We run robotics courses in schools and colleges, and we build and maintain our own course equipment. We need a small mecanum base that carries a four-axis robot arm with a two-finger gripper. It also needs a hand panel on a cord, so that a student can drive it, read its state and stop it without a computer.

The robot drives between desks on level, dry indoor floors. It fetches light objects near the floor and sets them on a table, keeping the gripper level throughout. One trainer lifts it in and out of a van.

Students make mistakes, so there must be a stop button on the robot and another on the panel. After a stop, nothing may move until someone resets it on purpose. The arm must not sink when its power is cut.

Our trainers carry ordinary hand tools. On site they must be able to change a wheel, the battery, the main electronics and the gripper. Our chargers are 12 V, with 4 mm plugs.

| Need | Target or limit |
|---|---|
| Robots a year | 25 |
| Base seen from above, wheels and fittings included | at most 500 x 400 mm |
| Mass with panel | at most 18 kg |
| Forward speed | at least 0.6 m/s |
| Stopping distance from full speed | at most 0.2 m |
| Free height under the base | at least 35 mm |
| Reach from the shoulder axis | at least 900 mm |
| Payload at full reach, in any direction the arm can point, without tipping | 0.3 kg |
| Height of a level gripper above the floor | 100 to 800 mm |
| Width of object gripped | up to 60 mm |
| Work on one charge, mixed driving and arm use | 45 min |
| Supply | 12 V |

The designer's answer:

**What 0.3 kg at arm's length asks**

The arm is 363 mm from shoulder to elbow, 455 mm on to the wrist and 172 mm to the middle of the finger pads, 990 mm in all. I estimate 0.9 kg for the upper arm, 0.9 kg for the forearm and 0.5 kg for the hand. Stretched level, the shoulder must hold 9.81 x (0.3 x 0.99 + 0.5 x 0.86 + 0.9 x 0.48 + 0.9 x 0.175) = 12.9 N m. The same sum gives about 5.3 N m at the elbow and 0.7 N m at the wrist.

**Which four axes**

Base turn, shoulder and elbow place the hand. The fourth axis can tilt the hand or roll it. With the gripper 100 mm above the floor the forearm points at least 29° down, and 72° with the upper link leant 50° forward, so a rolling wrist would point the gripper down too. Tilt wins, with ±100° of travel, and the arm has no roll.

**Wheels high enough for their drives**

The floor pan lies 29.2 mm below the axles, because the wheel bearings sit in 44 mm blocks, which need flat wall above the fold. With 100 mm wheels that leaves 50 - 29.2 = 21 mm underneath, which is too little. Wheels of 152.4 mm put the pan at 47 mm and the lowest panel edge at 40 mm. At 90 rpm they give 1.5 x π x 0.1524 = 0.72 m/s.

The controller limits acceleration to 0.25 g. At the full 18 kg each wheel then needs 18 x 2.45 x 0.0762 / 4 = 0.84 N m, and the motors are rated 0.9 N m. An Oldham coupling joins each motor to a steel axle in two 608 bearings, so wheel loads stay off the gearbox.

**Eight millimetres between the motors**

Opposed motors leave only 8 mm between their ends. A frame of 20 mm profile would add 18 mm a side, taking the width from 352 to 388 mm of the 400 allowed, and it would still need panels. A tub folded from 1.9 mm 5052 sheet is frame, floor and walls at once. Square bars tie its walls together, and two 15.9 mm bars carry the arm's four bolts.

**Keeping four wheels on the floor**

The worst case is the arm stretched sideways. Beyond the wheel line it pulls with 0.92 kg m. Taken at only 12 kg without its panel, 2 kg under my tally of parts, the robot has 9.7 kg besides the arm, which holds with 9.7 x 0.151 = 1.46 kg m. The contact point wanders about 16 mm to either side of a mecanum wheel's middle as the rollers change, which still leaves a factor of about 1.3.

**Turning the arm**

The stretched arm has an inertia of about 0.9 kg m². A 100:1 gearmotor with an 18 to 72 tooth stage gives 4 N m, enough to reach 45°/s in about 0.2 s. The hollow spindle runs in two 6806 bearings with centres 29 mm apart.

**A shoulder with its middle free**

A gearhead on the shoulder axis would be simplest, but it blocks the way for the wires and must give the joint's full 27 N m peak. I set it 30 mm aside and add 17 to 43 teeth, so it sees 27 x 17/43 = 10.7 N m. The ratio is 216 x 43/17 = 546:1, and the joint is rated 20 N m. At the peak the teeth carry 27/0.0215 = 1,256 N. On a 16 mm face that is 1,256/(16 x 0.30) = 260 MPa, so both gears are 42CrMo4. Their flanks bear 475 x √(1,256/(16 x 17) x 60/43) = 1,200 MPa; the hardening for that isn't specified yet and must be. A brake closes when power goes.

**An elbow that locks itself**

A second braked motor lying crosswise would weigh 440 g and stick out about 75 mm at the end of the link. A 150 g motor fits inside the forearm tube instead and turns a one-start worm on a 54-tooth bronze wheel. The wheel adds 180 g, but the 3.6° lead angle should lock the joint without a brake. The ratio is 26 x 54 = 1,404:1, rated 8 N m against 5.3. The 35 mm centre distance is why the forearm passes above the elbow.

**A wrist motor that rides in the hand**

The wrist motor walks its 14-tooth pinion round a fixed 50-tooth gear: 150 x 50/14 = 536:1, rated 1.5 N m against 0.7. Its 10 mN m brake holds 5.4 N m at the joint.

**Fingers**

One servo turns one finger, and gear sectors turn the other. At 2 N m each pad presses with 1/0.084 = 12 N. Two pads then hold 0.3 kg with a friction coefficient of 0.12, which rubber exceeds. Opened by 23° each, the pads stand at least 66 mm apart.

**Wires through every joint**

Two power cores and four signal cores run through hollow shafts in nylon liners. The largest plug measures 5.4 x 6 mm, 8.1 mm corner to corner, and passes the narrowest liner, which is 8.2 mm. The cores are loose, so a turn only winds them round each other, and cleats keep the twist off the plugs. Eight like boards, one for each wheel and arm axis, share a CAN bus.

**Stopping**

Both stop buttons break two channels. The latch that feeds the motors and releases the brakes comes back only by the reset button. Each wheel's board shorts its motor through resistors.

**Making twenty-five**

- Panels are laser-cut and folded, which needs no tooling.
- Covers, hand and gripper housings are sintered nylon, so bosses and cable ways come free with the shape.
- Joint parts are turned or milled, with each pair of bearing seats in one piece cut in one holding. Dowels line up the shoulder's two plates.
- The roller tyres need a mould (60 a robot, 1,500 a year), and the wheels' side plates a press tool.
- Motors, servo, bearings, worm wheel, scanner, computer and display are bought.

**Assembly and repair**

The tub is filled first: wheel drives, boards, bars, end panels, wheels, battery, side panels and deck. The arm is then built upward from its mount plate. Its wires are plugged in and every axis tried before the last covers go on. Main board and computer come out together on a floor hatch with four screws.

**Check against the brief**

- 25 a year: processes suit it; not costed.
- Size: met, 448 x 352 mm over wheels and fuse caps.
- Mass: specified at 15 kg from my tally of parts, which is under 18 kg; to be weighed.
- Speed: met, 0.72 m/s.
- Stopping: estimated 0.13 m; to be tested.
- Free height: met, 40 mm.
- Reach: met, 990 mm.
- Payload without tipping: met with base and arm at rest, by calculation. Sideways, only 3 N m more at the shoulder lifts the wheels, and its drive can add 14 N m, so the arm's acceleration and braking must be limited. A 0.3 g stop adds about 0.6 kg m, which can tip the robot with the arm stretched sideways, so the arm is folded for driving. The main board enforces this: it drives the wheels only while the joints report one pose, and keeps the arm in it until they stand. In that pose, as drawn, the upper link leans 12° forward, the forearm points 45° down and the hand is level. The arm points 20° off straight ahead. Even turned fully sideways, with the wheels' contact points at their innermost, it would pull with 0.3 x 0.59 + 0.5 x 0.46 + 0.9 x 0.18 + 0.9 x 0.04 - 2.6 x 0.135 = 0.25 kg m. The stop adds 0.3 x (2.6 x 0.47 + 9.7 x 0.12) = 0.72 kg m, and the rest of the robot holds with 9.7 x 0.135 = 1.31 kg m, a factor of about 1.3; to be tested.
- Level gripper from 100 to 800 mm: met at both ends, with the forearm 29° down at 100 mm, and 14° up from an upright link at 800 mm.
- 60 mm objects: met, 66 mm.
- 45 minutes: to be tested. The 7 Ah battery allows 9.3 A on paper, less at high current. With every drive at its rating (13.8 A) it lasts under half an hour. The mean current must be worked out, and a larger battery fitted if needed.
- 12 V and 4 mm plugs: met by battery and sockets; the buyer must say whether the chargers suit sealed lead.
- Two stops and reset: met for wheels and arm, missed for the gripper. Its servo keeps some power at a stop so that it doesn't drop its object, and only software keeps the fingers still. The gripper has no mechanical lock, so with the battery off it can let go. It needs a self-locking drive, so that a stop can cut all its power; this adds weight at the arm's end, so the shoulder and tipping sums must be repeated.
- Arm holds without power: wrist met. The elbow's worm holds while its friction coefficient stays above 0.06, and the shoulder brake needs 12.9/546 = 24 mN m at the motor; both to be tested. If the worm slips, the elbow needs a brake; the shoulder brake's torque must be specified.
- Hand panel: drawn with joystick, display and stop button; driving by it is to be tested.
- Site repairs: met with hand tools. Six screws free a wheel, and four set screws the gripper. The battery comes out only after the right side panel, and the gripper's plug lies under the hand's lid.

These weak spots stay open:

- Gear play of about a degree would be 17 mm at full reach; the buyer must say if the courses allow it.
- The nylon wrist sleeve may let the fingertips move about 9 mm under 20 N sideways. If that is too much, it must be metal.
- The base has no parking brake, and needs one or a strap in the van.
- The radio leaves the metal tub mainly through a small window underneath, and its range is untried; it must be tested before release.

The model that follows doesn't have the gripper's self-locking drive yet, and this holds up its release.

design.py (build123d, millimetres) builds the pieces and their assembly, and ends with product, the parts list, where each made piece names the folder of its shop programs. Its other words: bodies: what moves as one, the first standing still; joins: how the copies of a body hold; joints: a tree, each at 0 in the pose drawn; couples: gears, screws, belts and cables; rolls: how it runs on the floor; cables: drawn only; order: each copy with the way it comes from, and how far; show: about six seconds of the product at work; along: threaded on before the wire is fixed; beside: lies by the product; yearly: how many are made in a year; spec: the ratings, loads, sizes and flows of such a product; drives: what moves each axis; tools: tool points with their payload. Part 1 of 6:

FILE: design.py
"""Slider: a mecanum base with a four-axis service arm, a two-finger gripper and a hand panel."""

import math
from functools import cache

from build123d import *


# ---------------------------------------------------------------- axes and pose
WHEELBASE, AXLE_Z = 295, 76.2
A1_X, A2_Z = 36, 290                  # the base axis behind the middle; the shoulder above the floor
UPPER_L, FORE_L, FORE_OFF = 363, 455, 35  # shoulder to elbow; elbow to wrist; the forearm passes above the elbow
YAW, LEAN, DIP = 20, 12, 45
A1_SWING, A2_BACK, A2_AHEAD, A3_FOLD, A4_SWING = 150, 30, 90, 140, 100  # ranges
GRIP_OPEN, GRIP_SWING, GRIP_PAST = 6, 23, 0.5  # each finger as drawn, with over 60 mm between the pads, and past shut, to take up the sectors' play
HOME_SHORT = 3                        # each arm axis meets its home sensor this far before one end of its range

# ---------------------------------------------------------------- mecanum wheel
ROLLERS, ROLLER_AT, ROLLER_SLANT = 15, 67, 45
ROLLER_L, ROLLER_END_D = 49.6, 14
CORE_D, CORE_BORE, CORE_L = 7.938, 4.238, 50.4
RIM_T, RIM_Z, RIM_BEND = 1.52, 23.2, 1.6  # side plate: sheet, inner face from the mid-plane, bend radius
TAB_AT, TAB_W, TAB_SLIT = 25.5, 10, 1.5   # a tab's inner face along the roller
TOOTH_TOP, TOOTH_FOOT = 6, 23             # where a tooth's back begins and ends
DISH = [(14.3, 7.5), (31, 7.5), (35, 9), (44, 9), (56, 0), (59, 0)]  # radius, depth
WHEEL_BORE, WHEEL_PCD, WHEEL_BOLTS = 28.6, 47.6, 6  # the 1.125 inch bore and 1.875 inch circle of 6 inch wheels
WHEEL_OUT = 41                        # the wheel's mid-plane from the tub's wall
SPACER_HALF = RIM_Z - DISH[0][1]

# ---------------------------------------------------------------- wheel drive, measured outward from the tub's wall
BLOCK_D, BLOCK_L, BLOCK_LIP, BLOCK_PCD = 44, 15.5, 19, 33  # takes two 608 bearings
AXLE_COLLAR_D, AXLE_COLLAR, AXLE_STUB, AXLE_END, AXLE_FLAT = 11.5, -2.5, -11.5, 34, 3.3
COUPLING_D, COUPLING_L, COUPLING_HUB, COUPLING_TONGUE = 19, 22, 7, (4, 3)  # Oldham coupling between motor and axle
HUB_D, HUB_BACK, HUB_END, HUB_SET, HUB_BORE_TO = 56, 16.5, 50, 29, 38
HUB_FACE = WHEEL_OUT - SPACER_HALF - RIM_T
BRACKET_AT, BRACKET_W, BRACKET_FOOT = -34, 44, 26
BRACKET_BOLTS = [(x, BRACKET_AT - 16) for x in (-13, 13)]  # along the chassis, outward
GM37_D, GM37_L, GM37_PCD, GM37_OFF = 37, 70, 31, 7  # 37D gearmotor: its shaft lies off the middle of the six screws, between two of them
GM37_BOSS, GM37_BOSS_L, GM37_SHAFT, GM37_FLAT = 12, 6, 6, 2.5

# ---------------------------------------------------------------- chassis
SHEET, BEND_R = 1.9, 2
DECK_L, DECK_W, DECK_R, DECK_T, DECK_Z = 440, 352, 35, 3.04, 172
UNDER_DECK = DECK_Z - DECK_T
DECK_WELL = (15.5, 3, 113, 106)       # opening under the arm: middle, length, width
TUB_X, TUB_Y, TUB_Z, TUB_TOP = 216, 110, 47, 168
FLOOR_Z, BAR_HALF = TUB_Z + SHEET, TUB_Y - SHEET
RAIL, RAIL_T = 19.05, 3.175
RAIL_SCREW_X, RAIL_Y = (-150, -60, 60, 150), 122
BAR, MEMBER = 9.525, 15.875           # square cross bars behind the end panels, and under the arm
BAR_X, MEMBER_Z = TUB_X - BAR / 2, UNDER_DECK - MEMBER / 2
END_W, END_Z, END_TOP, END_CUT = 226, 40, 167, (18, 10)
END_SCREW_Y, END_SCREW_Z = (-70, 0, 70), (72, 116)
SIDE_Y, SIDE_TOP_HALF, SIDE_HALF, SIDE_LIP, SIDE_FOOT = 175, 113, 67, 22, 85
SIDE_ARCH = [(SIDE_TOP_HALF, 163), (83, 134), (SIDE_HALF, 82)]
WINDOW_W, WINDOW_H, WINDOW_Z, WINDOW_R = 100, 91, 106.5, 8
SIDE_TOP_X, SIDE_TOP_Y, SIDE_FOOT_X, SIDE_FOOT_Y = 80, 163, (8, 55), 97  # the foot's screws keep out of the battery's way
PILLAR_X, PILLAR_Y, PILLAR_D, PILLAR_H = (-50, 90), 50, 10, 15
RAIL_NUT_X = (-160, -PILLAR_X[1], -PILLAR_X[0], 160)
FITTING_Z, SOCKET_Y, FUSE_Y, SWITCH_Y = 146, (28, 9), (-22, -44), -76
STOP_AT, RESET_AT, STOP_RING_D = (188, -96), (192, 62), 60
SCANNER_X, SCANNER_Z, SCANNER_W, SCANNER_BOLT = -160, 141, 50, 20
PORT_AT = (0, 146)                    # computer port in the rear panel
CORD_AT, BATTERY_FUSE_AT = (32, 104), (32, 136)  # panel socket and battery fuse in the right wall
BATTERY, BATTERY_X, BATTERY_PLAY = (65, 151, 94), -36, 1  # 12 V 7 Ah block; it slides out through the right wall
STRAP_W, STRAP_FOOT, STRAP_BOLT, STRAP_Y = 19.05, 22, 47.5, (-28, 38)  # two hoops over it
BUFFER_W, BUFFER_H, BUFFER_BOLT = 44, 30, (13, 14)  # the stop that it is pressed against
PAD, PAD_T, PAD_FITTED = (50, 60), 6, 4  # the foam on its hatch, free and squeezed
DOOR_TOP, DOOR_SCREWS = 149, [(-78, 138), (8, 138), (8, 61)]  # the opening in the wall and its hatch's screws, which a driver reaches past the wheel
HATCH_Z = TUB_Z - SHEET               # main board and computer stand on a hatch in the floor
BOARD_HATCH_AT, BOARD_HATCH, BOARD_WELL, BOARD_HATCH_BOLT = (70, 1), (95, 163, 6), (83, 137, 3), (35, 75)

# ---------------------------------------------------------------- boards
PCB_T = 1.6
AXIS_PCB, AXIS_HOLES = (44, 28, 4), [(-18.5, 0), (18.5, 0)]
AXIS_PLUGS = {"rail in": (-4.2, -9.6), "rail out": (4.2, -9.6), "bus in": (-14, -10.3), "bus out": (14, -10.3), "motor": (11.5, 8.6), "home": (-14, 10.5), "servo": (-3.3, 10.6)}
MAIN_PCB, MAIN_AT, MAIN_CLEAT = (80, 100, 3), (70, 18), (-17, -30)
MAIN_HOLES = [(-35.5, 45), (35.5, 45), (35.5, 4), (35.5, -45)]
MAIN_PLUGS = {"battery": (-20, 43), "front rail": (9, -39.6), "front bus": (19, -40.3), "rear rail": (22, -28), "rear bus": (33, -28.7),
              "panel": (18, 45), "stop": (33, 19), "reset": (33, 32), "scanner": (32, -17), "computer": (31, -8)}
MAIN_PLUGS |= {f"{branch} {kind}": (MAIN_CLEAT[0] + AXIS_PLUGS[f"{kind} {side}"][0], MAIN_CLEAT[1] + AXIS_PLUGS[f"{kind} {side}"][1])
               for branch, side in (("arm", "in"), ("base", "out")) for kind in ("rail", "bus")}
PANEL_PCB, PANEL_PCB_X, PANEL_HOLES = (60, 40, 3), -20, [(-26, 0), (26, 0)]
PANEL_PLUGS = {"cord": (-25, 11.5), "stop": (-25, -11.5), "stick": (25, 11.5), "display": (25, -11.5)}
WHEEL_PCB_X, WHEEL_PCB_Y, STANDOFF_H, LONG_STANDOFF_H = 186, 48, 6, 8
COMPUTER, COMPUTER_AT, COMPUTER_BOLT = (65, 30, 3), (70, -51), (29, 11.5)  # the 58 x 23 holes of the smallest single-board computers
ANTENNA_WELL, ANTENNA_LAP, ANTENNA_LAP_T, ANTENNA_PLAY = (46, 26, 3), 2, 1.2, 0.3  # a nylon window in the hatch under the computer lets its radio out of the metal tub
# Sockets: wide, deep, high; their plugs: wide, deep, high over the board. The rail's and the bus's plugs pass through the arm's 8.2 mm bores.
SOCKET_SIZES = {"Rail socket": (5.9, 6.4, 10, 5.4, 6, 17), "Motor socket": (13.4, 8.8, 10, 12.9, 8, 17), "Bus socket": (8.2, 4.3, 4.2, 6.2, 4.1, 7.3), "Power socket": (15.6, 8.1, 16, 15, 7.6, 24),
                "Servo socket": (10, 3.8, 6, 9.5, 3.2, 8)}  # the servo has a series of its own, so that its lead and the home sensor's can't be swapped
SOCKET_SIZES |= {name: (2 * ways + 1.9, 4.5, 6, 2 * ways + 0.8, 3.6, 8) for name, ways in (("Signal socket", 3), ("Stop socket", 4), ("Data socket", 5), ("Computer socket", 6), ("Panel socket", 7))}
SOCKET_KINDS = {"rail": "Rail socket", "bus": "Bus socket", "motor": "Motor socket", "battery": "Power socket", "scanner": "Data socket", "computer": "Computer socket", "panel": "Panel socket",
                "stop": "Stop socket", "servo": "Servo socket"}
SIDE_SOCKETS = {"cord": "Side cord socket", "stop": "Side stop socket", "stick": "Side stick socket", "display": "Side data socket"}
# Side entry: wide, deep, high. The joystick has a series of its own, so that its lead and the display's can't be swapped.
SIDE_SOCKET_SIZES = {name: (2 * ways + 1.9, 7.6, 4.8) for name, ways in (("Side stop socket", 4), ("Side data socket", 5), ("Side cord socket", 6))} | {"Side stick socket": (9.5, 4.1, 4.3)}
SIDE_PLUG_OUT = 2                     # how far the plug stands out
CLEAT_FOOT, CLEAT_BEAM, CLEAT_TOP, CLEAT_FINGER, TIE_Y = 3.5, 6.5, 21, (2, 9), 1.2  # the arm's cores are tied to a cleat beside their plugs
CORE_WIRE_D, SIGNAL_WIRES_D, LINER_BORE = 1.5, 2.4, 8.4

# ---------------------------------------------------------------- A1: mount, spindle and spur stage
MOUNT_L, MOUNT_W, MOUNT_T = 156, 116, 4.76
MOUNT_Z = DECK_Z + PILLAR_H
MOUNT_TOP = MOUNT_Z + MOUNT_T
A1_TEETH, A1_PINION, A1_MOTOR_ANGLE, A1_BODY_ANGLE = 72, 18, 120, -30  # module 1; where the motor's body lies from its shaft
A1_CENTRES = (A1_TEETH + A1_PINION) / 2
A1_GEAR_Z, A1_GEAR_W, A1_GEAR_PCD = 178, 8, 24
A1_SEAT_DEPTH, A1_SEAT_LIP = 4, 13     # the pinion's far end runs in a 6700 bearing in the mount plate
A1_PIN_AT, A1_HOME_AT, A1_HOME_ANGLE, A1_PCB_AT = 23, 31, 225, (-62, -26)
CASE_Z, CASE_FLOOR, CASE_R, CASE_LOBE, CASE_ROOM = 173, 3.5, 47, 23, (38.5, 20.5)
CASE_SCREW_R, CASE_SCREWS, CASE_DOWELS = 42.8, (70, 170, 310), (20, 255)  # angles
HOUSING_TOP, HOUSING_D, HOUSING_FLANGE, HOUSING_PCD, HOUSING_PILOT = 222, 50, 69, 60, 48
HOUSING_FOOT = MOUNT_TOP - 2
F6806_FLANGE, F6803_FLANGE, F6701_FLANGE = (45, 1.75), (28, 1.1), (19.5, 0.8)  # the bearings' flanges: across, wide
SPINDLE_FOOT, SPINDLE_TOP, SPINDLE_D, SPINDLE_BORE, SPINDLE_PILOT = HOUSING_FOOT - F6806_FLANGE[1], 231, 62, 12, 16

# ---------------------------------------------------------------- A2 and A3: x along the link, z along the axis, away from the motor
CHEEK_OUT, CHEEK_T = 14, 4.5          # side plates, faced so that the bearings have no end play
CHEEK_IN = CHEEK_OUT - CHEEK_T
SHAFT_D, SHAFT_BORE, SHAFT_END, SHAFT_SEAT = 17, 9.5, -18, CHEEK_OUT + F6803_FLANGE[1]  # runs in two F6803 bearings
CLIP_SHIM = 0.5                       # keeps a circlip's lugs off the bearing's outer ring
FLANGE_D, FLANGE_Z, FLANGE_PCD, FLANGE_PILOT, LINK_Z = 46, 16, 34, 24, 24
KEY, KEY_L, KEY_DEPTH, KEYWAY_TO, KEYWAY_R, GEAR_HUB = 4, 18, 2.5, 10.4, 0.5, SHAFT_SEAT - 6  # DIN 6885 keys, one size down for the hollow shaft, so two at the shoulder
STOP_PIN_D, STOP_PIN_L, STOP_PIN_AT, HOME_AT = 5, 18, 18.5, 17  # the pin ends the swing, and dowels the link
A2_TEETH, A2_PINION, A2_GEAR_W, A2_HOME_ANGLE = 43, 17, 16, -60  # module 1
A2_CENTRES = (A2_TEETH + A2_PINION) / 2
GM42_D, GM42_PCD, GM42_PILOT = 42, 32, 22
ADAPTER_T, ADAPTER_BITE, ADAPTER_EARS = 4, 30, (25, 78)  # carries the motor, clear of the bearing's flange; its ears' radius and angle
FOOT_Y = SPINDLE_TOP - A2_Z
PINNED_GAP = 0.5                      # pins alone place the side plates and the wrist sleeve, which stay this clear of the spindle and the tube's end
CHEEK_FOOT = FOOT_Y + PINNED_GAP
CHEEK_OUTLINE = [(31, CHEEK_FOOT), (31, 10), (12, 36), (-22, 36), (-47.5, 17.5), (-47.5, -17.5), (-31, -36), (-31, CHEEK_FOOT)]
FOOT_L, FOOT_H, FOOT_BOLT = 62, 20, 25.5  # the block between the side plates
FOOT_SCREWS, FOOT_DOWELS = [(-16.5, -53), (16.5, -53)], [(-10, -45), (10, -45)]
CHEEK_WINDOW, CHEEK_WINDOW_D, A2_PCB_Y, COVER_SCREWS = (0, -29.5), 11, -44, [(24, -24), (-5, 30)]
HOOD_W, HOOD_WALL, HOOD_ROOF, HOOD_CORES = 16, 1.4, -25, -27.5  # the cores' way under the shoulder gear: inside width, wall, height of roof and cores
WALL = 2
COLUMN_D, COLUMN_FOOT, COLUMN_STEP = 100, -95, -42
DRUM_R, DOME_FROM, DOME_DEPTH, SEAM_Z, BACK_R, BACK_Z = 55, -8, 46, 6, 53, 22
SEAM_SCREWS, SEAM_SCREW_Z, LEAD_SLOT = (25, -20, 125), 1, (-7.5, -19.5)
BACK_SCREW_Z = BACK_Z - 2              # the heads are sunk, since the link sweeps over them

LINK_W, LINK_T, LINK_WALL, LINK_CORNER, LINK_PAST = 60.325, 25.4, 1.6, 2, 20
LINK_KINK, LINK_BEND_R = 7, 1500
LINK_STRAIGHT = (UPPER_L / 2 - LINK_BEND_R * math.sin(math.radians(LINK_KINK / 2))) / math.cos(math.radians(LINK_KINK / 2))
SLEEVE_D, SLEEVE_L = 8, LINK_T - 2 * LINK_WALL - 0.2  # short by the tube's tolerance

WHEEL_TEETH, WHEEL_W, WORM_D = 54, 8, 16  # worm stage, module 1, one start
WORM_ANGLE = math.degrees(math.asin(1 / WORM_D))
WORM_LEAD = math.pi / math.cos(math.radians(WORM_ANGLE))
WORM_BACK, WORM_FRONT, WORM_THREAD, WORM_SET = -22, 26, (-12, 11), 17.5
THRUST_FACE, THRUST_SEAT, THRUST_BORE = WORM_BACK - 0.5, WORM_BACK - 5.5, 14.288  # an F6-14M thrust bearing takes the forearm's weight
A3_HOME_ANGLE = 10
YOKE_BACK, YOKE_FRONT, YOKE_HALF, YOKE_R, YOKE_BAR = -31, 54, 17, 24, 17.5
YOKE_SLOT, YOKE_STEP, YOKE_WINDOW, YOKE_CORNER = (24.2, 23), (19, 25), (17, 30), 6.5  # how far along and up the wheel's room reaches; its top stops short of the worm's end bearing
LUG_FROM, LUG_TOP, LUG_HALF, LUG_SCREW, SLIT = 35, 61, 8, (46, 56), 2.381
YOKE_SCREWS = [(-20, 48.5), (12, 48.5)]
RING_L, GM22_D, GM22_L, GM22_PCD, GM22_PILOT = 5, 22, 84, 15, 10
TUBE_D, TUBE_WALL, TUBE_FROM, TUBE_SHORT = 28.575, 1.2, WORM_FRONT + RING_L, 70
TUBE_SLOT, TUBE_PEG, GROMMET_T = (110, 133, 11), 90, 0.8  # cable slot from, to, width; peg from the wrist
SOCKET_D, TUBE_SEAT_D, TUBE_SEAT_TO = 28.4, 28.37, YOKE_FRONT + 1  # the yoke's bore, and the tube's turned end in it
TUBE_PIN, TUBE_PIN_L, TUBE_PIN_X, TUBE_PIN_Z = 3, 6, 36, (12.5, 11.3)  # pins clock the tube in the yoke and the sleeve on the tube; their inner ends
ELBOW_NEAR, ELBOW_FAR, ELBOW_PLATE_T = -25, 22, 1.52
ELBOW_CURVE = [(-40, 61), (-53, 26), (-49, -10), (-33, -37), (-4, -53), (25, -48), (57, -22), (92, -2), (132, 9)]
ELBOW_NOSE, ELBOW_BROW, ELBOW_CROWN = (138, FORE_OFF), (132, 61), (50, 67)
ELBOW_SCREWS = [(-34, 52), (-38, -16), (27, -36), (27, 61), (128, 55), (128, 15)]
SADDLE_X, SADDLE_SPAN, SADDLE_W = (60, 104), 17.5, 9
A3_PCB_AT, A3_PCB_TURN, A3_PCB_Z = (47.5, -10.5), 40, 15  # along the shell's lower wall, its screws well outside the worm wheel
SADDLE_SCREWS = [(x, FORE_OFF + s * SADDLE_SPAN) for x in SADDLE_X for s in (-1, 1)]

# ---------------------------------------------------------------- A4 and gripper
SLEEVE_ROWS = [(-104, 17, 17, 0), (-84, 17.6, 17.6, 0), (-66, 18.6, 20.5, 2.5), (-52, 19.6, 24.5, 6), (-38, 21, 25.5, 7)]  # x, half height, half width, middle
CLAMP_X, CLAMP_Y, CLAMP_TO = -77, 18.5, -68
DISC_R, DISC_Z, DISC_WALL, DISC_TOP, CAP_TOP, CAP_AT = 48, 14, (18.9, 22), 33, 39, 42
RIB_T, RIB_R, RIB_NECK = 4, 21.5, 6.5  # the rib under the cap: thickness, inside radius round the washer plate and at the neck
A4_MODULE, A4_TEETH, A4_PINION, A4_SHIFT = 0.7, 50, 14, 0.2  # the pinion's teeth are shifted out, the gear's in
A4_GEAR_Z, A4_GEAR_W, A4_GEAR_PCD, A4_HUB_D = 7.6, 6, 25, 30
A4_DOWEL, A4_DOWEL_L, WASHER_PLATE = 2.5, 8, (33, 18.6, 1.52)  # dowels take the gear's torque, and a plate spreads its screws' load on the nylon
A4_DOWEL_SEAT = A4_DOWEL - 0.02        # so thin a pin takes less press than the others
A4_CENTRES = A4_MODULE * (A4_TEETH + A4_PINION) / 2
HAND_PLATE_Z, HAND_PLATE_T, HAND_PLATE_R, HAND_EAR_AT = 1, 3.04, 37, 38  # its two ears carry stop pin and home sensor
HAND_SCREW_AT, HAND_LUGS, HAND_LUG_T, HAND_WINDOW_R = 32, (15, 165, 212, 328), 5, 36.5  # the housing's screws are reached through its window
WRIST_MOTOR_L, A4_HOME_ANGLE, A4_PCB_Y = 56, -20, 22.5
WRIST_SHAFT_D, WRIST_BORE, WRIST_SPACER, A4_PIN_ANGLE, A4_POST_D = 12, 9, 1, -90, 7
BRIDGE_HALF = [(6, -15.8), (18, -18), (18, -24), (12, -30)]  # a bridge on the hand plate carries the pinion's far end in an MF106 bearing
BRIDGE_GAP, BRIDGE_TOP, BRIDGE_SCREW, BRIDGE_DOWEL, MF106_FLANGE = 19, 17.9, (14.5, -21), (12.2, -25.8), (11.2, 0.6)
HAND_R, HAND_NEAR, HAND_FAR, NECK_D, NECK_TO = 45, -34.5, 13, 68, 61
LID_R, LID_TIP, LID_T, BUMP_D = 39, 43, 3, (30, 26.5)
BUMP_Z = HAND_PLATE_Z - WRIST_MOTOR_L - 1 - WALL  # the height of the motor's hood
LID_SCREWS = [(21, 25), (-21, 25), (21, -25), (-21, -25), (-33.5, 0), (LID_TIP, 0)]
TOOL_D, TOOL_FROM, TOOL_TO, TOOL_BORE, TOOL_PCD, TOOL_SET = 62, 57, 67, 50, 38, 64
TOOL_PIN_ANGLE = 135                  # a pin lets the gripper in one way only
GRIP_L, GRIP_SLOT, GRIP_SLOT_FROM, PIVOT_X, PIVOT_Y = 51, 20, 24, 21, 12
BULGE_ROWS = [(-20, 44, 52, 16), (-35, 38, 54, 11), (-44, 28, 52, 7), (-48.5, 17, 46, 6), (-50, 7, 36, 3)]  # z, length, width, corner
GRIP_POSTS, SERVO_PLATE_SCREWS, SERVO_SCREWS = [(7, 23), (7, -23), (44, 0)], [(35.5, 15), (35.5, -15)], [(14, -3), (28, -15)]
SERVO, SERVO_Y, SERVO_TOP, HORN_D, HORN_PCD = (20, 40, 27), 2, -15.5, 18, 12
FINGER_H, FINGER_L, FINGER_MODULE, FINGER_TEETH, FINGER_WINDOW = 18, 90, 1.2, 20, (49, 81, 8)
PAD_L, GRIP_PAD_T, PAD_TOE = 12, 1.5, 10  # the pads are toed in, so that they stand parallel at half stroke

# ---------------------------------------------------------------- hand panel
PANEL_AT, PANEL_TURN = (-410, -12), -43
PANEL_L, PANEL_W, PANEL_R, PANEL_FOOT, PANEL_RIM, PANEL_TOP, PANEL_WALL = 310, 128, 32, 2, 34, 36, 3
SCREEN_AT, SCREEN, STICK_AT, PANEL_STOP_AT = (-13, 0), (165, 100), (117, 22), (-125, 16)  # the outline of a standard 7 inch panel
SCREEN_PCB, SCREEN_BOLT = (181, 108), (87.3, 50.8)  # the module's board, and its 3.2 mm holes on 174.6 x 101.6, in which M2.5 screws have room for the print's scatter
PANEL_POSTS = [(x, y) for x in (-128, 128) for y in (-44, 50)]
POST_SLOT, POST_POCKET = (4.6, 3.6), (7.4, 6.4)  # the top's screws and their heads lie in slots, since two long prints shrink unlike
PANEL_FEET = [(x, y) for x in (-105, 105) for y in (-45, 45)]
SCREEN_EARS = [(SCREEN_AT[0] + x, y) for x in (-SCREEN_BOLT[0], SCREEN_BOLT[0]) for y in (-SCREEN_BOLT[1], SCREEN_BOLT[1])]
FLUTE_X, FLUTE_R, FLUTE_DEPTH = (-62, 0, 62), 15, 1  # upright flutes in the long sides
GLAND_Y, GLAND_Z = 14, 18
COIL_AT, COIL_TURN, COIL_D, COIL_PITCH, COIL_TURNS, CORD_D = (-358, 210), 13, 21, 5.5, 42, 5

# ---------------------------------------------------------------- standard sizes
PITCH = {2: 0.4, 2.5: 0.45, 3: 0.5, 4: 0.7, 5: 0.8}
CLEAR = {2: 2.4, 2.5: 2.9, 3: 3.4, 4: 4.5, 5: 5.5}
BUTTON_HEAD = {2.5: (4.7, 1.4, 1.5), 3: (5.7, 1.65, 2), 4: (7.6, 2.2, 2.5), 5: (9.5, 2.75, 3)}  # ISO 7380: across, high, key
CAP_HEAD = {2: (3.8, 2, 1.5), 2.5: (4.5, 2.5, 2), 3: (5.5, 3, 2.5), 4: (7, 4, 3)}  # ISO 4762
SUNK_HEAD = {3: (6.72, 1.86, 2), 4: (8.96, 2.48, 2.5)}  # ISO 10642
CLINCH_HOLE, CLINCH_M3_HOLE, STANDOFF_HOLE, INSERT_HOLE, SMALL_INSERT_HOLE = 5.4, 4.2, 4.2, 4, 3.5
EDGE = 0.4                            # lead-in chamfer
PIN_PRESS = 0.03                      # the hole that holds a dowel pin is reamed this much under
PIN_SLIP = 0.02                       # and the one that slides onto it this much over
PRESS = 0.01                          # a bearing's seat is this much under its outer ring (N7)
BLOCK_SEAT, HOUSING_SEAT, JOINT_SEAT, SEAT_6801, SEAT_6701 = (outside - PRESS for outside in (22, 42, 26, 21, 18))  # 608, F6806, F6803, 6801, F6701
SEAT_6700, SEAT_MF106 = 15 - PRESS, 10 - PRESS
SEAT_688 = 16 + PIN_SLIP              # the worm's end bearing is pressed on the worm, and slides into the yoke on retaining compound


# ================================================================ features
MIDDLE = [(0, 0)]
ON_END = (Align.CENTER, Align.CENTER, Align.MIN)
ALONG_X = Plane.YZ                    # sketch x, y = piece y, z
ALONG_Y = Plane.ZX                    # sketch x, y = piece z, x
CUT, KEEP = Mode.SUBTRACT, Mode.INTERSECT


def polar(radius, angle, centre=(0, 0)):
    return centre[0] + radius * math.cos(math.radians(angle)), centre[1] + radius * math.sin(math.radians(angle))


def ring(across, count, start=0, centre=(0, 0)):
    return [polar(across / 2, start + 360 * k / count, centre) for k in range(count)]


def shifted(points, x, y):
    return [(u + x, v + y) for u, v in points]


def rod(d, z0, z1, at=MIDDLE, on=Plane.XY, mode=Mode.ADD):
    with Locations(*[on.location * Pos(x, y, min(z0, z1)) for x, y in at]):
        Cylinder(d / 2, abs(z1 - z0), align=ON_END, mode=mode)


def hole(d, z0, z1, at=MIDDLE, on=Plane.XY):
    rod(d, z0, z1, at, on, CUT)


def cone(d0, d1, z0, z1, at=MIDDLE, on=Plane.XY):
    """A conical cut, d0 across at z0 and d1 at z1."""
    with Locations(*[on.location * Pos(x, y, z0) * Rot(180 * (z1 < z0), 0, 0) for x, y in at]):
        Cone(d0 / 2, d1 / 2, abs(z1 - z0), align=ON_END, mode=CUT)


def drilled(d, face, to, at=MIDDLE, on=Plane.XY):
    """A blind hole that ends in the drill's point."""
    hole(d, face, to, at, on)
    cone(d, 0, to, to + math.copysign(0.3 * d, to - face), at, on)


def tapped(d, face, to, at=MIDDLE, on=Plane.XY):
    """A blind thread, drilled three pitches deeper."""
    drilled(round(d - PITCH[d], 2), face, to + math.copysign(3 * PITCH[d], to - face), at, on)
    hole(d, face, to, at, on)


def sunk(d, face, through, at, on=Plane.XY):
    """A clearance hole, countersunk for an ISO 10642 head."""
    across = SUNK_HEAD[d][0]
    hole(CLEAR[d], face, through, at, on)
    cone(across, CLEAR[d], face, face + math.copysign((across - CLEAR[d]) / 2, through - face), at, on)


def lead_in(d, face, into, at=MIDDLE, on=Plane.XY):
    """The chamfer at a bore's mouth; into is a height inside the piece."""
    cone(d + 2 * EDGE, d - EDGE, face, face + math.copysign(1.5 * EDGE, into - face), at, on)


def block(x0, x1, y0, y1, z0, z1, mode=Mode.ADD):
    with Locations(((x0 + x1) / 2, (y0 + y1) / 2, (z0 + z1) / 2)):
        Box(abs(x1 - x0), abs(y1 - y0), abs(z1 - z0), mode=mode)


def slab(sketch, z0, z1, on=Plane.XY, mode=Mode.ADD):
    extrude(on.offset(z0).location * sketch, amount=z1 - z0, dir=on.z_dir, mode=mode)


def polygon(points, radius=0):
    with BuildSketch() as s:
        with BuildLine():
            Polyline(*points, close=True)
        make_face()
        if radius:
            fillet(s.vertices(), radius)
    return s.sketch


def rounded(length, width, radius, at=(0, 0)):
    with BuildSketch() as s:
        with Locations(at):
            RectangleRounded(length, width, radius)
    return s.sketch


def belted(centre_a, radius_a, centre_b, radius_b):
    """Two circles and the tangents between them."""
    way = math.degrees(math.atan2(centre_b[1] - centre_a[1], centre_b[0] - centre_a[0]))
    off = math.degrees(math.acos((radius_a - radius_b) / math.dist(centre_a, centre_b)))
    with BuildSketch() as s:
        with BuildLine():
            a = ThreePointArc(*[polar(radius_a, way + turn, centre_a) for turn in (off, 180, -off)])
            b = ThreePointArc(*[polar(radius_b, way + turn, centre_b) for turn in (-off, 0, off)])
            Line(a @ 1, b @ 0)
            Line(b @ 1, a @ 0)
        make_face()
    return s.sketch


def slots(length, width, at):
    with BuildSketch() as s:
        with Locations(*at):
            SlotOverall(length, width)
    return s.sketch


def arc_slot(radius, start, end, width):
    with BuildSketch() as s:
        SlotArc(Edge.make_three_point_arc(*[polar(radius, a) for a in (start, (start + end) / 2, end)]), width)
    return s.sketch


def contour(profile):
    """A turned profile, rows of (diameter, z) or (diameter, z, chamfer), as points (radius, z)."""
    corners, points = [Vector(row[0] / 2, row[1]) for row in profile], []
    for k, row in enumerate(profile):
        near = (corners[k - 1], corners[(k + 1) % len(corners)])
        points += [corners[k] + (p - corners[k]).normalized() * row[2] for p in near] if len(row) > 2 else [corners[k]]
    return [(p.X, p.Y) for p in points]


def turned(profile, on=Plane.XY, mode=Mode.ADD):
    revolve(on.location * Plane.XZ.location * polygon(contour(profile)), Axis(on.origin, on.z_dir), mode=mode)


def bush(outer, inner, z0, z1, edge=0.3):
    return [(inner, z0, edge), (outer, z0, edge), (outer, z1, edge), (inner, z1, edge)]


def strip(line, thickness, radius):
    """The section of a bent sheet: line is its right-hand face, through the sharp corners; radius is inside the bends."""
    points = [Vector(*p) for p in line]
    ways = [(b - a).normalized() for a, b in zip(points, points[1:])]
    sides = [Vector(-w.Y, w.X) for w in ways]
    left = [p + (a + b) * (thickness / (1 + a.dot(b))) for p, a, b in zip(points, sides[:1] + sides, sides + sides[-1:])]
    with BuildSketch() as s:
        add(polygon(points + left[::-1]))
        for k in range(1, len(points) - 1):
            inner, outer = (left[k], points[k]) if ways[k - 1].cross(ways[k]).Z > 0 else (points[k], left[k])
            for corner, size in ((inner, radius), (outer, radius + thickness)):
                fillet(s.vertices().sort_by_distance(corner)[0], size)
    return s.sketch


def toothed(module, teeth, backlash, shift=0):
    """Involute teeth, 20 degrees, one of them on +x."""
    pitch, pressure = module * teeth / 2, math.radians(20)
    base, tip, root = pitch * math.cos(pressure), pitch + (1 + shift) * module, pitch - (1.25 - shift) * module
    thick = module * (math.pi / 2 + 2 * shift * math.tan(pressure)) - backlash
    involute = lambda r: math.tan(math.acos(base / r)) - math.acos(base / r)
    half = lambda r: math.degrees(thick / (2 * pitch) + involute(pitch) - involute(max(r, base)))
    flank, step = (max(base, root), pitch + shift * module, tip), 360 / teeth
    edges = []
    for k in range(teeth):
        rising = [polar(r, k * step - half(r)) for r in flank]
        falling = [polar(r, k * step + half(r)) for r in flank[::-1]]
        feet = [polar(root, k * step + a) for a in (-half(root), half(root), step - half(root))]
        edges += [Edge.make_three_point_arc(*rising), Edge.make_line(rising[-1], falling[0]), Edge.make_three_point_arc(*falling), Edge.make_line(*feet[1:])]
        if root < base:
            edges += [Edge.make_line(feet[0], rising[0]), Edge.make_line(falling[-1], feet[1])]
    return Face(Wire(edges))


def dee(d, flat):
    """A round with one flat, which faces +x at that distance from the axis."""
    with BuildSketch() as s:
        Circle(d / 2)
        with Locations((flat + d / 2, 0)):
            Rectangle(d, d, mode=CUT)
    return s.sketch


def hexagon(across_flats):
    with BuildSketch() as s:
        RegularPolygon(across_flats / 2, 6, major_radius=False)
    return s.sketch


def frame(origin, x_dir, z_dir):
    return Plane(origin, x_dir=x_dir, z_dir=z_dir).location


def radial(angle, z=0):
    """A plane whose normal points away from the z axis at that angle and height."""
    return Plane((0, 0, z), x_dir=(0, 0, 1), z_dir=(*polar(1, angle), 0))


def round_off(part, z, radius):
    fillet([e for e in part.edges() if abs(e.bounding_box().min.Z - z) + abs(e.bounding_box().max.Z - z) < 0.01], radius)


def socket_for(label):
    return next((SOCKET_KINDS[word] for word in label.split() if word in SOCKET_KINDS), "Signal socket")


# ================================================================ wheels
ROLLER_FRAME = Pos(ROLLER_AT, 0, 0) * Rot(-ROLLER_SLANT, 0, 0)  # of a right-hand wheel; z along the roller
SLANT = math.radians(ROLLER_SLANT)
TAB_CORNER = (TAB_AT - RIM_Z * math.cos(SLANT)) / math.sin(SLANT)  # where the tab's inner face meets the plate's
TAB_START = TAB_CORNER - RIM_BEND * math.tan(SLANT / 2)
TAB_HOLE = math.dist((TAB_CORNER, RIM_Z), (TAB_AT * math.sin(SLANT), TAB_AT * math.cos(SLANT)))
TAB_END = (TAB_AT + RIM_T + 4.3) * math.sin(SLANT)  # trimmed along the wheel's axis
TAB_IN, TAB_OUT = ROLLER_AT - TAB_W / 2, ROLLER_AT + TAB_W / 2
TOOTH = [(TAB_OUT, TOOTH_TOP), (TAB_OUT, TAB_START), (TAB_IN, TAB_START), (TAB_IN, TAB_START - TAB_SLIT),
         (TAB_IN - TAB_SLIT, TAB_START - TAB_SLIT), (TAB_IN - TAB_SLIT, TOOTH_FOOT)]
DISH_LINE = [(r, RIM_Z - depth) for r, depth in DISH]


def tab_line(length):
    return [(TAB_START - 0.5, RIM_Z), (TAB_CORNER, RIM_Z), polar(length, -ROLLER_SLANT, (TAB_CORNER, RIM_Z))]


def all_round(points, count):
    return [polar(math.hypot(x, y), math.degrees(math.atan2(y, x)) + 360 * k / count) for k in range(count) for x, y in points]


@cache
def make_right_hand_wheel_plate():
    with BuildPart() as tab:
        slab(strip(tab_line(TAB_HOLE + TAB_W), RIM_T, RIM_BEND), TAB_IN, TAB_OUT, ALONG_X)
        slab(rounded(TAB_W + 0.02, 2 * TAB_END, 3.5, (ROLLER_AT, 0)), 0, 2 * RIM_Z, mode=KEEP)
        hole(4.1, TAB_AT - 1, TAB_AT + 3, on=Plane(ROLLER_FRAME))
    with BuildPart() as plate:
        slab(polygon(all_round(TOOTH, ROLLERS)), RIM_Z, RIM_Z + RIM_T)
        hole(2 * DISH[-1][0], 0, 2 * RIM_Z)
        revolve(Plane.XZ.location * strip(DISH_LINE, RIM_T, 3), Axis.Z)
        with PolarLocations(0, ROLLERS):
            add(tab.part)
        hole(CLEAR[4], 0, RIM_Z, ring(WHEEL_PCD, WHEEL_BOLTS))
    return plate.part


def make_left_hand_wheel_plate():
    with BuildPart() as plate:
        add(make_right_hand_wheel_plate())
        mirror(about=Plane.XZ, mode=Mode.REPLACE)
    return plate.part


def make_roller_tyre():
    with BuildPart() as tyre:
        with BuildSketch(Plane.XZ):
            with BuildLine():
                crown = ThreePointArc((ROLLER_END_D / 2, -ROLLER_L / 2), (AXLE_Z - ROLLER_AT, 0), (ROLLER_END_D / 2, ROLLER_L / 2))
                Polyline(crown @ 1, (CORE_D / 2, ROLLER_L / 2), (CORE_D / 2, -ROLLER_L / 2), crown @ 0)
            make_face()
        revolve(axis=Axis.Z)
    return tyre.part


def make_roller_core():
    with BuildPart() as core:
        rod(CORE_D, -CORE_L / 2, CORE_L / 2)
        hole(CORE_BORE, -CORE_L, CORE_L)
    return core.part


def make_wheel_spacer():
    bolts = ring(WHEEL_PCD, WHEEL_BOLTS)
    with BuildPart() as spacer:
        rod(41, -SPACER_HALF, SPACER_HALF)
        rod(11, -SPACER_HALF, SPACER_HALF, bolts)
        turned([(0, -SPACER_HALF), (30, -SPACER_HALF), (28.9, 0.6 - SPACER_HALF), (28.9, SPACER_HALF - 0.6), (30, SPACER_HALF), (0, SPACER_HALF)], mode=CUT)
        hole(CLEAR[4], -RIM_Z, RIM_Z, bolts)
    return spacer.part


HUB_PROFILE = [(8, 14, 0.3), (11.5, 14), (11.5, HUB_BACK), (HUB_D, HUB_BACK, EDGE), (HUB_D, HUB_FACE, EDGE), (WHEEL_BORE - 0.3, HUB_FACE),
               (WHEEL_BORE - 0.3, HUB_END, 1), (CLEAR[4], HUB_END), (CLEAR[4], HUB_BORE_TO + 1), (8, HUB_BORE_TO)]


def make_wheel_hub():
    with BuildPart() as hub:
        turned(HUB_PROFILE)
        hole(4, HUB_BACK, HUB_FACE, ring(WHEEL_PCD, WHEEL_BOLTS))
        for angle in (0, 90):
            hole(4, 0, 15, on=radial(angle, HUB_SET))
    return hub.part


AXLE_PROFILE = [(0, AXLE_STUB), (GM37_SHAFT - 0.02, AXLE_STUB, EDGE), (GM37_SHAFT - 0.02, AXLE_COLLAR), (AXLE_COLLAR_D, AXLE_COLLAR, EDGE), (AXLE_COLLAR_D, 0), (8, 0),
                (8, 14.5), (7.96, 15), (7.96, AXLE_END, EDGE), (0, AXLE_END)]
AXLE_FLAT_FROM, STUB_FLAT_TO = 25, AXLE_COLLAR - 0.5


def make_wheel_axle():
    with BuildPart() as axle:
        turned(AXLE_PROFILE)
        tapped(4, AXLE_END, AXLE_END - 10)
        block(-5, 5, GM37_FLAT, 5, AXLE_STUB, STUB_FLAT_TO, CUT)
        block(AXLE_FLAT, 5, -5, 5, AXLE_FLAT_FROM, AXLE_END, CUT)
        block(-5, 5, AXLE_FLAT, 5, AXLE_FLAT_FROM, AXLE_END, CUT)
    return axle.part


BLOCK_PROFILE = [(BLOCK_SEAT, 0, EDGE), (BLOCK_D, 0, EDGE), (BLOCK_D, BLOCK_L, EDGE), (BLOCK_LIP, BLOCK_L), (BLOCK_LIP, 14), (BLOCK_SEAT, 14)]


def make_bearing_block():
    with BuildPart() as part:
        turned(BLOCK_PROFILE)
        hole(4, 0, BLOCK_L, ring(BLOCK_PCD, 4, 45))
    return part.part


BRACKET_LINE = [(GM37_OFF + BRACKET_W / 2, BRACKET_AT), (FLOOR_Z - AXLE_Z, BRACKET_AT), (FLOOR_Z - AXLE_Z, BRACKET_AT - BRACKET_FOOT)]
WHEEL_MOTOR_SCREWS = ring(GM37_PCD, 3, 60, (0, GM37_OFF))  # the motor's body lies above its shaft


def make_motor_bracket():
    with BuildPart() as bracket:
        slab(strip(BRACKET_LINE, SHEET, BEND_R), -BRACKET_W / 2, BRACKET_W / 2, ALONG_X)
        fillet(bracket.edges().filter_by(Axis.Z).group_by(Axis.Y)[-1], 12)
        hole(GM37_BOSS + 0.4, BRACKET_AT - 3, BRACKET_AT)
        hole(CLEAR[3], BRACKET_AT - 3, BRACKET_AT, WHEEL_MOTOR_SCREWS)
        hole(CLINCH_HOLE, -AXLE_Z, 0, [(z, x) for x, z in BRACKET_BOLTS], ALONG_Y)
    return bracket.part


# ================================================================ chassis
def both(xs, y):
    return [(x, s * y) for x in xs for s in (-1, 1)]


AXLE_X = (-WHEELBASE / 2, WHEELBASE / 2)
BRACKET_HOLES = [(x + dx, s * (TUB_Y + z)) for x in AXLE_X for s in (-1, 1) for dx, z in BRACKET_BOLTS]
SIDE_FOOT_HOLES, SIDE_TOP_HOLES = [(s * x, s * SIDE_FOOT_Y) for s in (1, -1) for x in SIDE_FOOT_X], both((-SIDE_TOP_X, SIDE_TOP_X), SIDE_TOP_Y)
BATTERY_BACK = TUB_Y - PAD_FITTED - BATTERY[1]
STRAP_HOLES = [(BATTERY_X + s * STRAP_BOLT, y) for y in STRAP_Y for s in (-1, 1)]
BUFFER_HOLES = [(s * BUFFER_BOLT[0], -BUFFER_BOLT[1]) for s in (-1, 1)]
STRAP_SCREWS = STRAP_HOLES + shifted(BUFFER_HOLES, BATTERY_X, BATTERY_BACK)
WHEEL_PCB_AT = both((-WHEEL_PCB_X, WHEEL_PCB_X), WHEEL_PCB_Y)
FLOOR_STANDOFFS = [(x, y + along) for x, y in WHEEL_PCB_AT for along, _ in AXIS_HOLES]
HATCH_HOLES = shifted(both((-BOARD_HATCH_BOLT[0], BOARD_HATCH_BOLT[0]), BOARD_HATCH_BOLT[1]), *BOARD_HATCH_AT)
MAIN_CLEAT_HOLES, COMPUTER_HOLES = shifted(AXIS_HOLES, *MAIN_CLEAT), both((-COMPUTER_BOLT[0], COMPUTER_BOLT[0]), COMPUTER_BOLT[1])
HATCH_STANDOFFS = shifted(MAIN_HOLES + MAIN_CLEAT_HOLES, *MAIN_AT) + shifted(COMPUTER_HOLES, *COMPUTER_AT)
DOOR_HALF = BATTERY[0] / 2 + BATTERY_PLAY
BAR_ENDS = [(s * BAR_X, z) for s in (-1, 1) for z in END_SCREW_Z] + [(SCANNER_X, SCANNER_Z - BAR / 2)]
TUB_LINE = [(-TUB_Y, TUB_TOP), (-TUB_Y, TUB_Z), (TUB_Y, TUB_Z), (TUB_Y, TUB_TOP)]


def make_tub():
    with BuildPart() as tub:
        slab(strip(TUB_LINE, SHEET, BEND_R), -TUB_X, TUB_X, ALONG_X)
        axles = [(x, AXLE_Z) for x in AXLE_X]
        hole(BLOCK_LIP, -TUB_Y, TUB_Y, axles, Plane.XZ)
        hole(CLEAR[4], -TUB_Y, TUB_Y, [p for c in axles for p in ring(BLOCK_PCD, 4, 45, c)] + BAR_ENDS + [(x, MEMBER_Z) for x in PILLAR_X], Plane.XZ)
        hole(CLINCH_HOLE, -TUB_Y, TUB_Y, [(x, MEMBER_Z) for x in RAIL_NUT_X], Plane.XZ)
        hole(16.3, -TUB_Y, 0, [CORD_AT], Plane.XZ)
        hole(12.3, -TUB_Y, 0, [BATTERY_FUSE_AT], Plane.XZ)
        hole(CLINCH_HOLE, -TUB_Y, 0, DOOR_SCREWS, Plane.XZ)
        slab(rounded(2 * DOOR_HALF, 2 * (DOOR_TOP - TUB_Z), 2, (BATTERY_X, TUB_Z)), -TUB_Y, SHEET + BEND_R + 1 - TUB_Y, Plane.XZ, CUT)
        hole(CLEAR[4], TUB_Z, FLOOR_Z, BRACKET_HOLES + STRAP_SCREWS)
        hole(CLINCH_HOLE, TUB_Z, FLOOR_Z, SIDE_FOOT_HOLES + HATCH_HOLES)
        slab(rounded(*BOARD_WELL, BOARD_HATCH_AT), TUB_Z, FLOOR_Z, mode=CUT)
        hole(STANDOFF_HOLE, TUB_Z, FLOOR_Z, FLOOR_STANDOFFS)
    return tub.part


RAIL_HOLE_X = sorted(RAIL_NUT_X + PILLAR_X)


def make_rail():
    """An angle along x, its corner on the axis: one leg stands on the tub's wall (+y is down), the other (+z, outward) carries the deck."""
    with BuildPart() as rail:
        block(-TUB_X, TUB_X, 0, RAIL, 0, RAIL_T)
        block(-TUB_X, TUB_X, 0, RAIL_T, 0, RAIL)
        hole(CLEAR[4], 0, RAIL_T, [(x, MEMBER / 2) for x in RAIL_HOLE_X])
        hole(CLINCH_HOLE, 0, RAIL_T, [(RAIL_Y - TUB_Y, x) for x in RAIL_SCREW_X], ALONG_Y)
    return rail.part


BAR_THREAD = 11


def cross_piece(size, d, holes):
    """A square bar along y, tapped in both ends, with upright holes."""
    with BuildPart() as bar:
        block(-size / 2, size / 2, -BAR_HALF, BAR_HALF, -size / 2, size / 2)
        for s in (-1, 1):
            tapped(4, s * BAR_HALF, s * (BAR_HALF - BAR_THREAD), on=ALONG_Y)
        hole(d, -size, size, [(0, y) for y in holes])
    return bar.part


def make_end_bar():
    return cross_piece(BAR, 4, END_SCREW_Y)


def make_arm_member():
    return cross_piece(MEMBER, 5, (-PILLAR_Y, PILLAR_Y))


def make_scanner_bar():
    return cross_piece(BAR, CLEAR[3], (-SCANNER_BOLT, SCANNER_BOLT))


PILLARS, DECK_SCREWS = both(PILLAR_X, PILLAR_Y), both(RAIL_SCREW_X, RAIL_Y) + SIDE_TOP_HOLES


def deck_outline():
    return rounded(DECK_L, DECK_W, DECK_R)


def make_deck():
    with BuildPart() as deck:
        slab(deck_outline(), 0, DECK_T)
        chamfer(deck.edges().filter_by(Plane.XY), EDGE)
        slab(rounded(*DECK_WELL[2:], 10, DECK_WELL[:2]), 0, DECK_T, mode=CUT)
        slab(rounded(SCANNER_W + 1.5, SCANNER_W + 1.5, 3, (SCANNER_X, 0)), 0, DECK_T, mode=CUT)
        hole(16.3, 0, DECK_T, [STOP_AT])
        hole(12.3, 0, DECK_T, [RESET_AT])
        hole(CLEAR[5], 0, DECK_T, PILLARS)
        sunk(4, DECK_T, 0, DECK_SCREWS)
    return deck.part


END_SCREWS = [(y, z) for y in END_SCREW_Y for z in END_SCREW_Z]


def end_panel(holes):
    """Seen from outside: x to the right, y up."""
    half, (wide, high) = END_W / 2, END_CUT
    with BuildPart() as panel:
        slab(polygon([(-half, END_TOP), (-half, END_Z + high), (wide - half, END_Z), (half - wide, END_Z), (half, END_Z + high), (half, END_TOP)], 3), 0, SHEET)
        hole(CLEAR[4], 0, SHEET, END_SCREWS)
        for d, at in holes:
            hole(d + 0.3, 0, SHEET, at)
    return panel.part


SOCKETS, FUSES, MAIN_SWITCH = ([(-y, FITTING_Z) for y in ys] for ys in (SOCKET_Y, FUSE_Y, [SWITCH_Y]))


def make_front_panel():
    return end_panel([(8, SOCKETS), (12, FUSES), (20, MAIN_SWITCH)])


def make_rear_panel():
    return end_panel([(16, [PORT_AT])])


SIDE_LINE = [(SIDE_Y - SIDE_FOOT, TUB_Z - SHEET), (SIDE_Y, TUB_Z - SHEET), (SIDE_Y, UNDER_DECK), (SIDE_Y - SIDE_LIP, UNDER_DECK)]


def make_side_panel():
    with BuildSketch() as outline:
        with BuildLine():
            arch = ThreePointArc(*SIDE_ARCH)
            Polyline(arch @ 1, (SIDE_HALF, 0), (0, 0))
            Polyline(arch @ 0, (SIDE_TOP_HALF, DECK_Z), (0, DECK_Z))
            mirror(about=Plane.YZ)
        make_face()
        add(rounded(WINDOW_W, WINDOW_H, WINDOW_R, (0, WINDOW_Z)), mode=CUT)
    with BuildPart() as panel:
        slab(strip(SIDE_LINE, SHEET, BEND_R), -SIDE_TOP_HALF, SIDE_TOP_HALF, ALONG_X)
        slab(outline.sketch, -SIDE_Y - 1, 0, Plane.XZ, KEEP)
        hole(CLEAR[4], 0, FLOOR_Z, SIDE_FOOT_HOLES)
        hole(CLINCH_HOLE, MEMBER_Z, DECK_Z, SIDE_TOP_HOLES)
    return panel.part


STRAP_H = BATTERY[2] + BATTERY_PLAY

STRAP_LINE = [(-DOOR_HALF - STRAP_FOOT, 0), (-DOOR_HALF, 0), (-DOOR_HALF, STRAP_H), (DOOR_HALF, STRAP_H), (DOOR_HALF, 0), (DOOR_HALF + STRAP_FOOT, 0)]
BUFFER_LINE = [(-STRAP_FOOT, 0), (0, 0), (0, BUFFER_H)]


def make_battery_hatch():
    """Seen from inside the tub."""
    (left, _), _, (right, _) = DOOR_SCREWS
    with BuildPart() as hatch:
        slab(polygon([(left - 7, FLOOR_Z), (right + 7, FLOOR_Z), (right + 7, DOOR_TOP), (left - 7, DOOR_TOP)], 4), 0, SHEET)
        hole(CLEAR[4], 0, SHEET, DOOR_SCREWS)
    return hatch.part


def make_board_hatch():
    with BuildPart() as hatch:
        slab(rounded(*BOARD_HATCH, BOARD_HATCH_AT), 0, SHEET)
        hole(CLEAR[4], 0, SHEET, HATCH_HOLES)
        hole(STANDOFF_HOLE, 0, SHEET, HATCH_STANDOFFS)
        slab(rounded(*ANTENNA_WELL, COMPUTER_AT), 0, SHEET, mode=CUT)
    return hatch.part


def make_antenna_window():
    """It fills the hatch's opening, flush below; its rim is glued on inside."""
    length, width, radius = ANTENNA_WELL
    with BuildPart() as window:
        for out, z0, z1 in ((-ANTENNA_PLAY, 0, SHEET), (ANTENNA_LAP, SHEET, SHEET + ANTENNA_LAP_T)):
            slab(rounded(length + 2 * out, width + 2 * out, radius + out), z0, z1)
        round_off(window, 0, EDGE)
    return window.part


def make_battery_strap():
    with BuildPart() as strap:
        slab(strip(STRAP_LINE, SHEET, BEND_R), -STRAP_W / 2, STRAP_W / 2, ALONG_X)
        hole(CLINCH_HOLE, 0, SHEET, [(0, -STRAP_BOLT), (0, STRAP_BOLT)])
    return strap.part


def make_battery_stop():
    with BuildPart() as stop:
        slab(strip(BUFFER_LINE, SHEET, BEND_R), -BUFFER_W / 2, BUFFER_W / 2, ALONG_X)
        hole(CLINCH_HOLE, 0, SHEET, BUFFER_HOLES)
    return stop.part


def make_battery_pad():
    with BuildPart() as pad:
        slab(rounded(*PAD, 2), 0, PAD_T)
    return pad.part


def circuit_board(size, holes):
    with BuildPart() as board:
        slab(rounded(*size), 0, PCB_T)
        hole(2.7, 0, PCB_T, holes)
    return board.part


def make_axis_board():
    return circuit_board(AXIS_PCB, AXIS_HOLES)


def make_main_board():
    with BuildPart() as board:
        add(circuit_board(MAIN_PCB, MAIN_HOLES + MAIN_CLEAT_HOLES))
        hole(4.5, 0, PCB_T, ring(7.2, 2, 0, MAIN_PLUGS["battery"]))  # the XT60's pins
    return board.part


def make_panel_board():
    return circuit_board(PANEL_PCB, PANEL_HOLES)


def make_cable_cleat():
    """Stands on a board's two screws. The cores lie on its fingers and are tied there, so that no twist reaches their plugs."""
    inner, outer = CLEAT_FINGER
    with BuildPart() as cleat:
        rod(5.6, 0, CLEAT_BEAM, AXIS_HOLES)
        block(AXIS_HOLES[0][0], AXIS_HOLES[1][0], -2.4, 2, CLEAT_FOOT, CLEAT_BEAM)
        block(-outer, outer, -2.4, -0.4, CLEAT_BEAM, CLEAT_TOP)
        for s in (-1, 1):
            block(s * inner, s * outer, -0.4, 3.8, CLEAT_TOP - 2.5, CLEAT_TOP)
            block(s * inner, s * outer, 2.8, 3.8, CLEAT_TOP - 3.5, CLEAT_TOP)  # keeps the tie on
        hole(CLEAR[2.5], 0, CLEAT_BEAM, AXIS_HOLES)
    return cleat.part


# ================================================================ A1: case, housing, spindle, liner and gear built round the base axis, at their true heights
A1_MOTOR_AT = polar(A1_CENTRES, A1_MOTOR_ANGLE)
A1_BODY_AT = polar(GM37_OFF, A1_BODY_ANGLE, A1_MOTOR_AT)
A1_MOTOR_SCREWS = ring(GM37_PCD, 3, A1_BODY_ANGLE + 30, A1_BODY_AT)
CASE_SCREW_AT, CASE_DOWEL_AT = ([polar(CASE_SCREW_R, a) for a in angles] for angles in (CASE_SCREWS, CASE_DOWELS))
A1_PCB_HOLES = [(A1_PCB_AT[0], A1_PCB_AT[1] + along) for along, _ in AXIS_HOLES]
A1_SENSOR, A1_MAGNET = polar(A1_HOME_AT, A1_HOME_ANGLE), polar(A1_HOME_AT, A1_HOME_ANGLE + A1_SWING - HOME_SHORT)
PILLAR_PROFILE = bush(PILLAR_D - 0.6, CLEAR[5], 0, PILLAR_H)


def make_pillar():
    with BuildPart() as pillar:
        turned(PILLAR_PROFILE)
    return pillar.part


def make_mount_plate():
    with BuildPart() as plate:
        slab(rounded(MOUNT_L, MOUNT_W, 8, (sum(PILLAR_X) / 2 - A1_X, 0)), 0, MOUNT_T)
        hole(HOUSING_PILOT, 0, MOUNT_T)
        lead_in(HOUSING_PILOT, MOUNT_T, 0)
        hole(CLEAR[5], 0, MOUNT_T, shifted(PILLARS, -A1_X, 0))
        hole(4, 0, MOUNT_T, ring(HOUSING_PCD, 4, 45))
        hole(3, 0, MOUNT_T, CASE_SCREW_AT)
        hole(3 - PIN_PRESS, 0, MOUNT_T, CASE_DOWEL_AT)
        lead_in(3 - PIN_PRESS, MOUNT_T, 0, CASE_DOWEL_AT)
        hole(STANDOFF_HOLE, 0, MOUNT_T, A1_PCB_HOLES)
        hole(A1_SEAT_LIP, 0, MOUNT_T, [A1_MOTOR_AT])
        hole(SEAT_6700, 0, A1_SEAT_DEPTH, [A1_MOTOR_AT])
        lead_in(SEAT_6700, 0, MOUNT_T, [A1_MOTOR_AT])
    return plate.part


def case_outline():
    return belted((0, 0), CASE_R, A1_BODY_AT, CASE_LOBE)
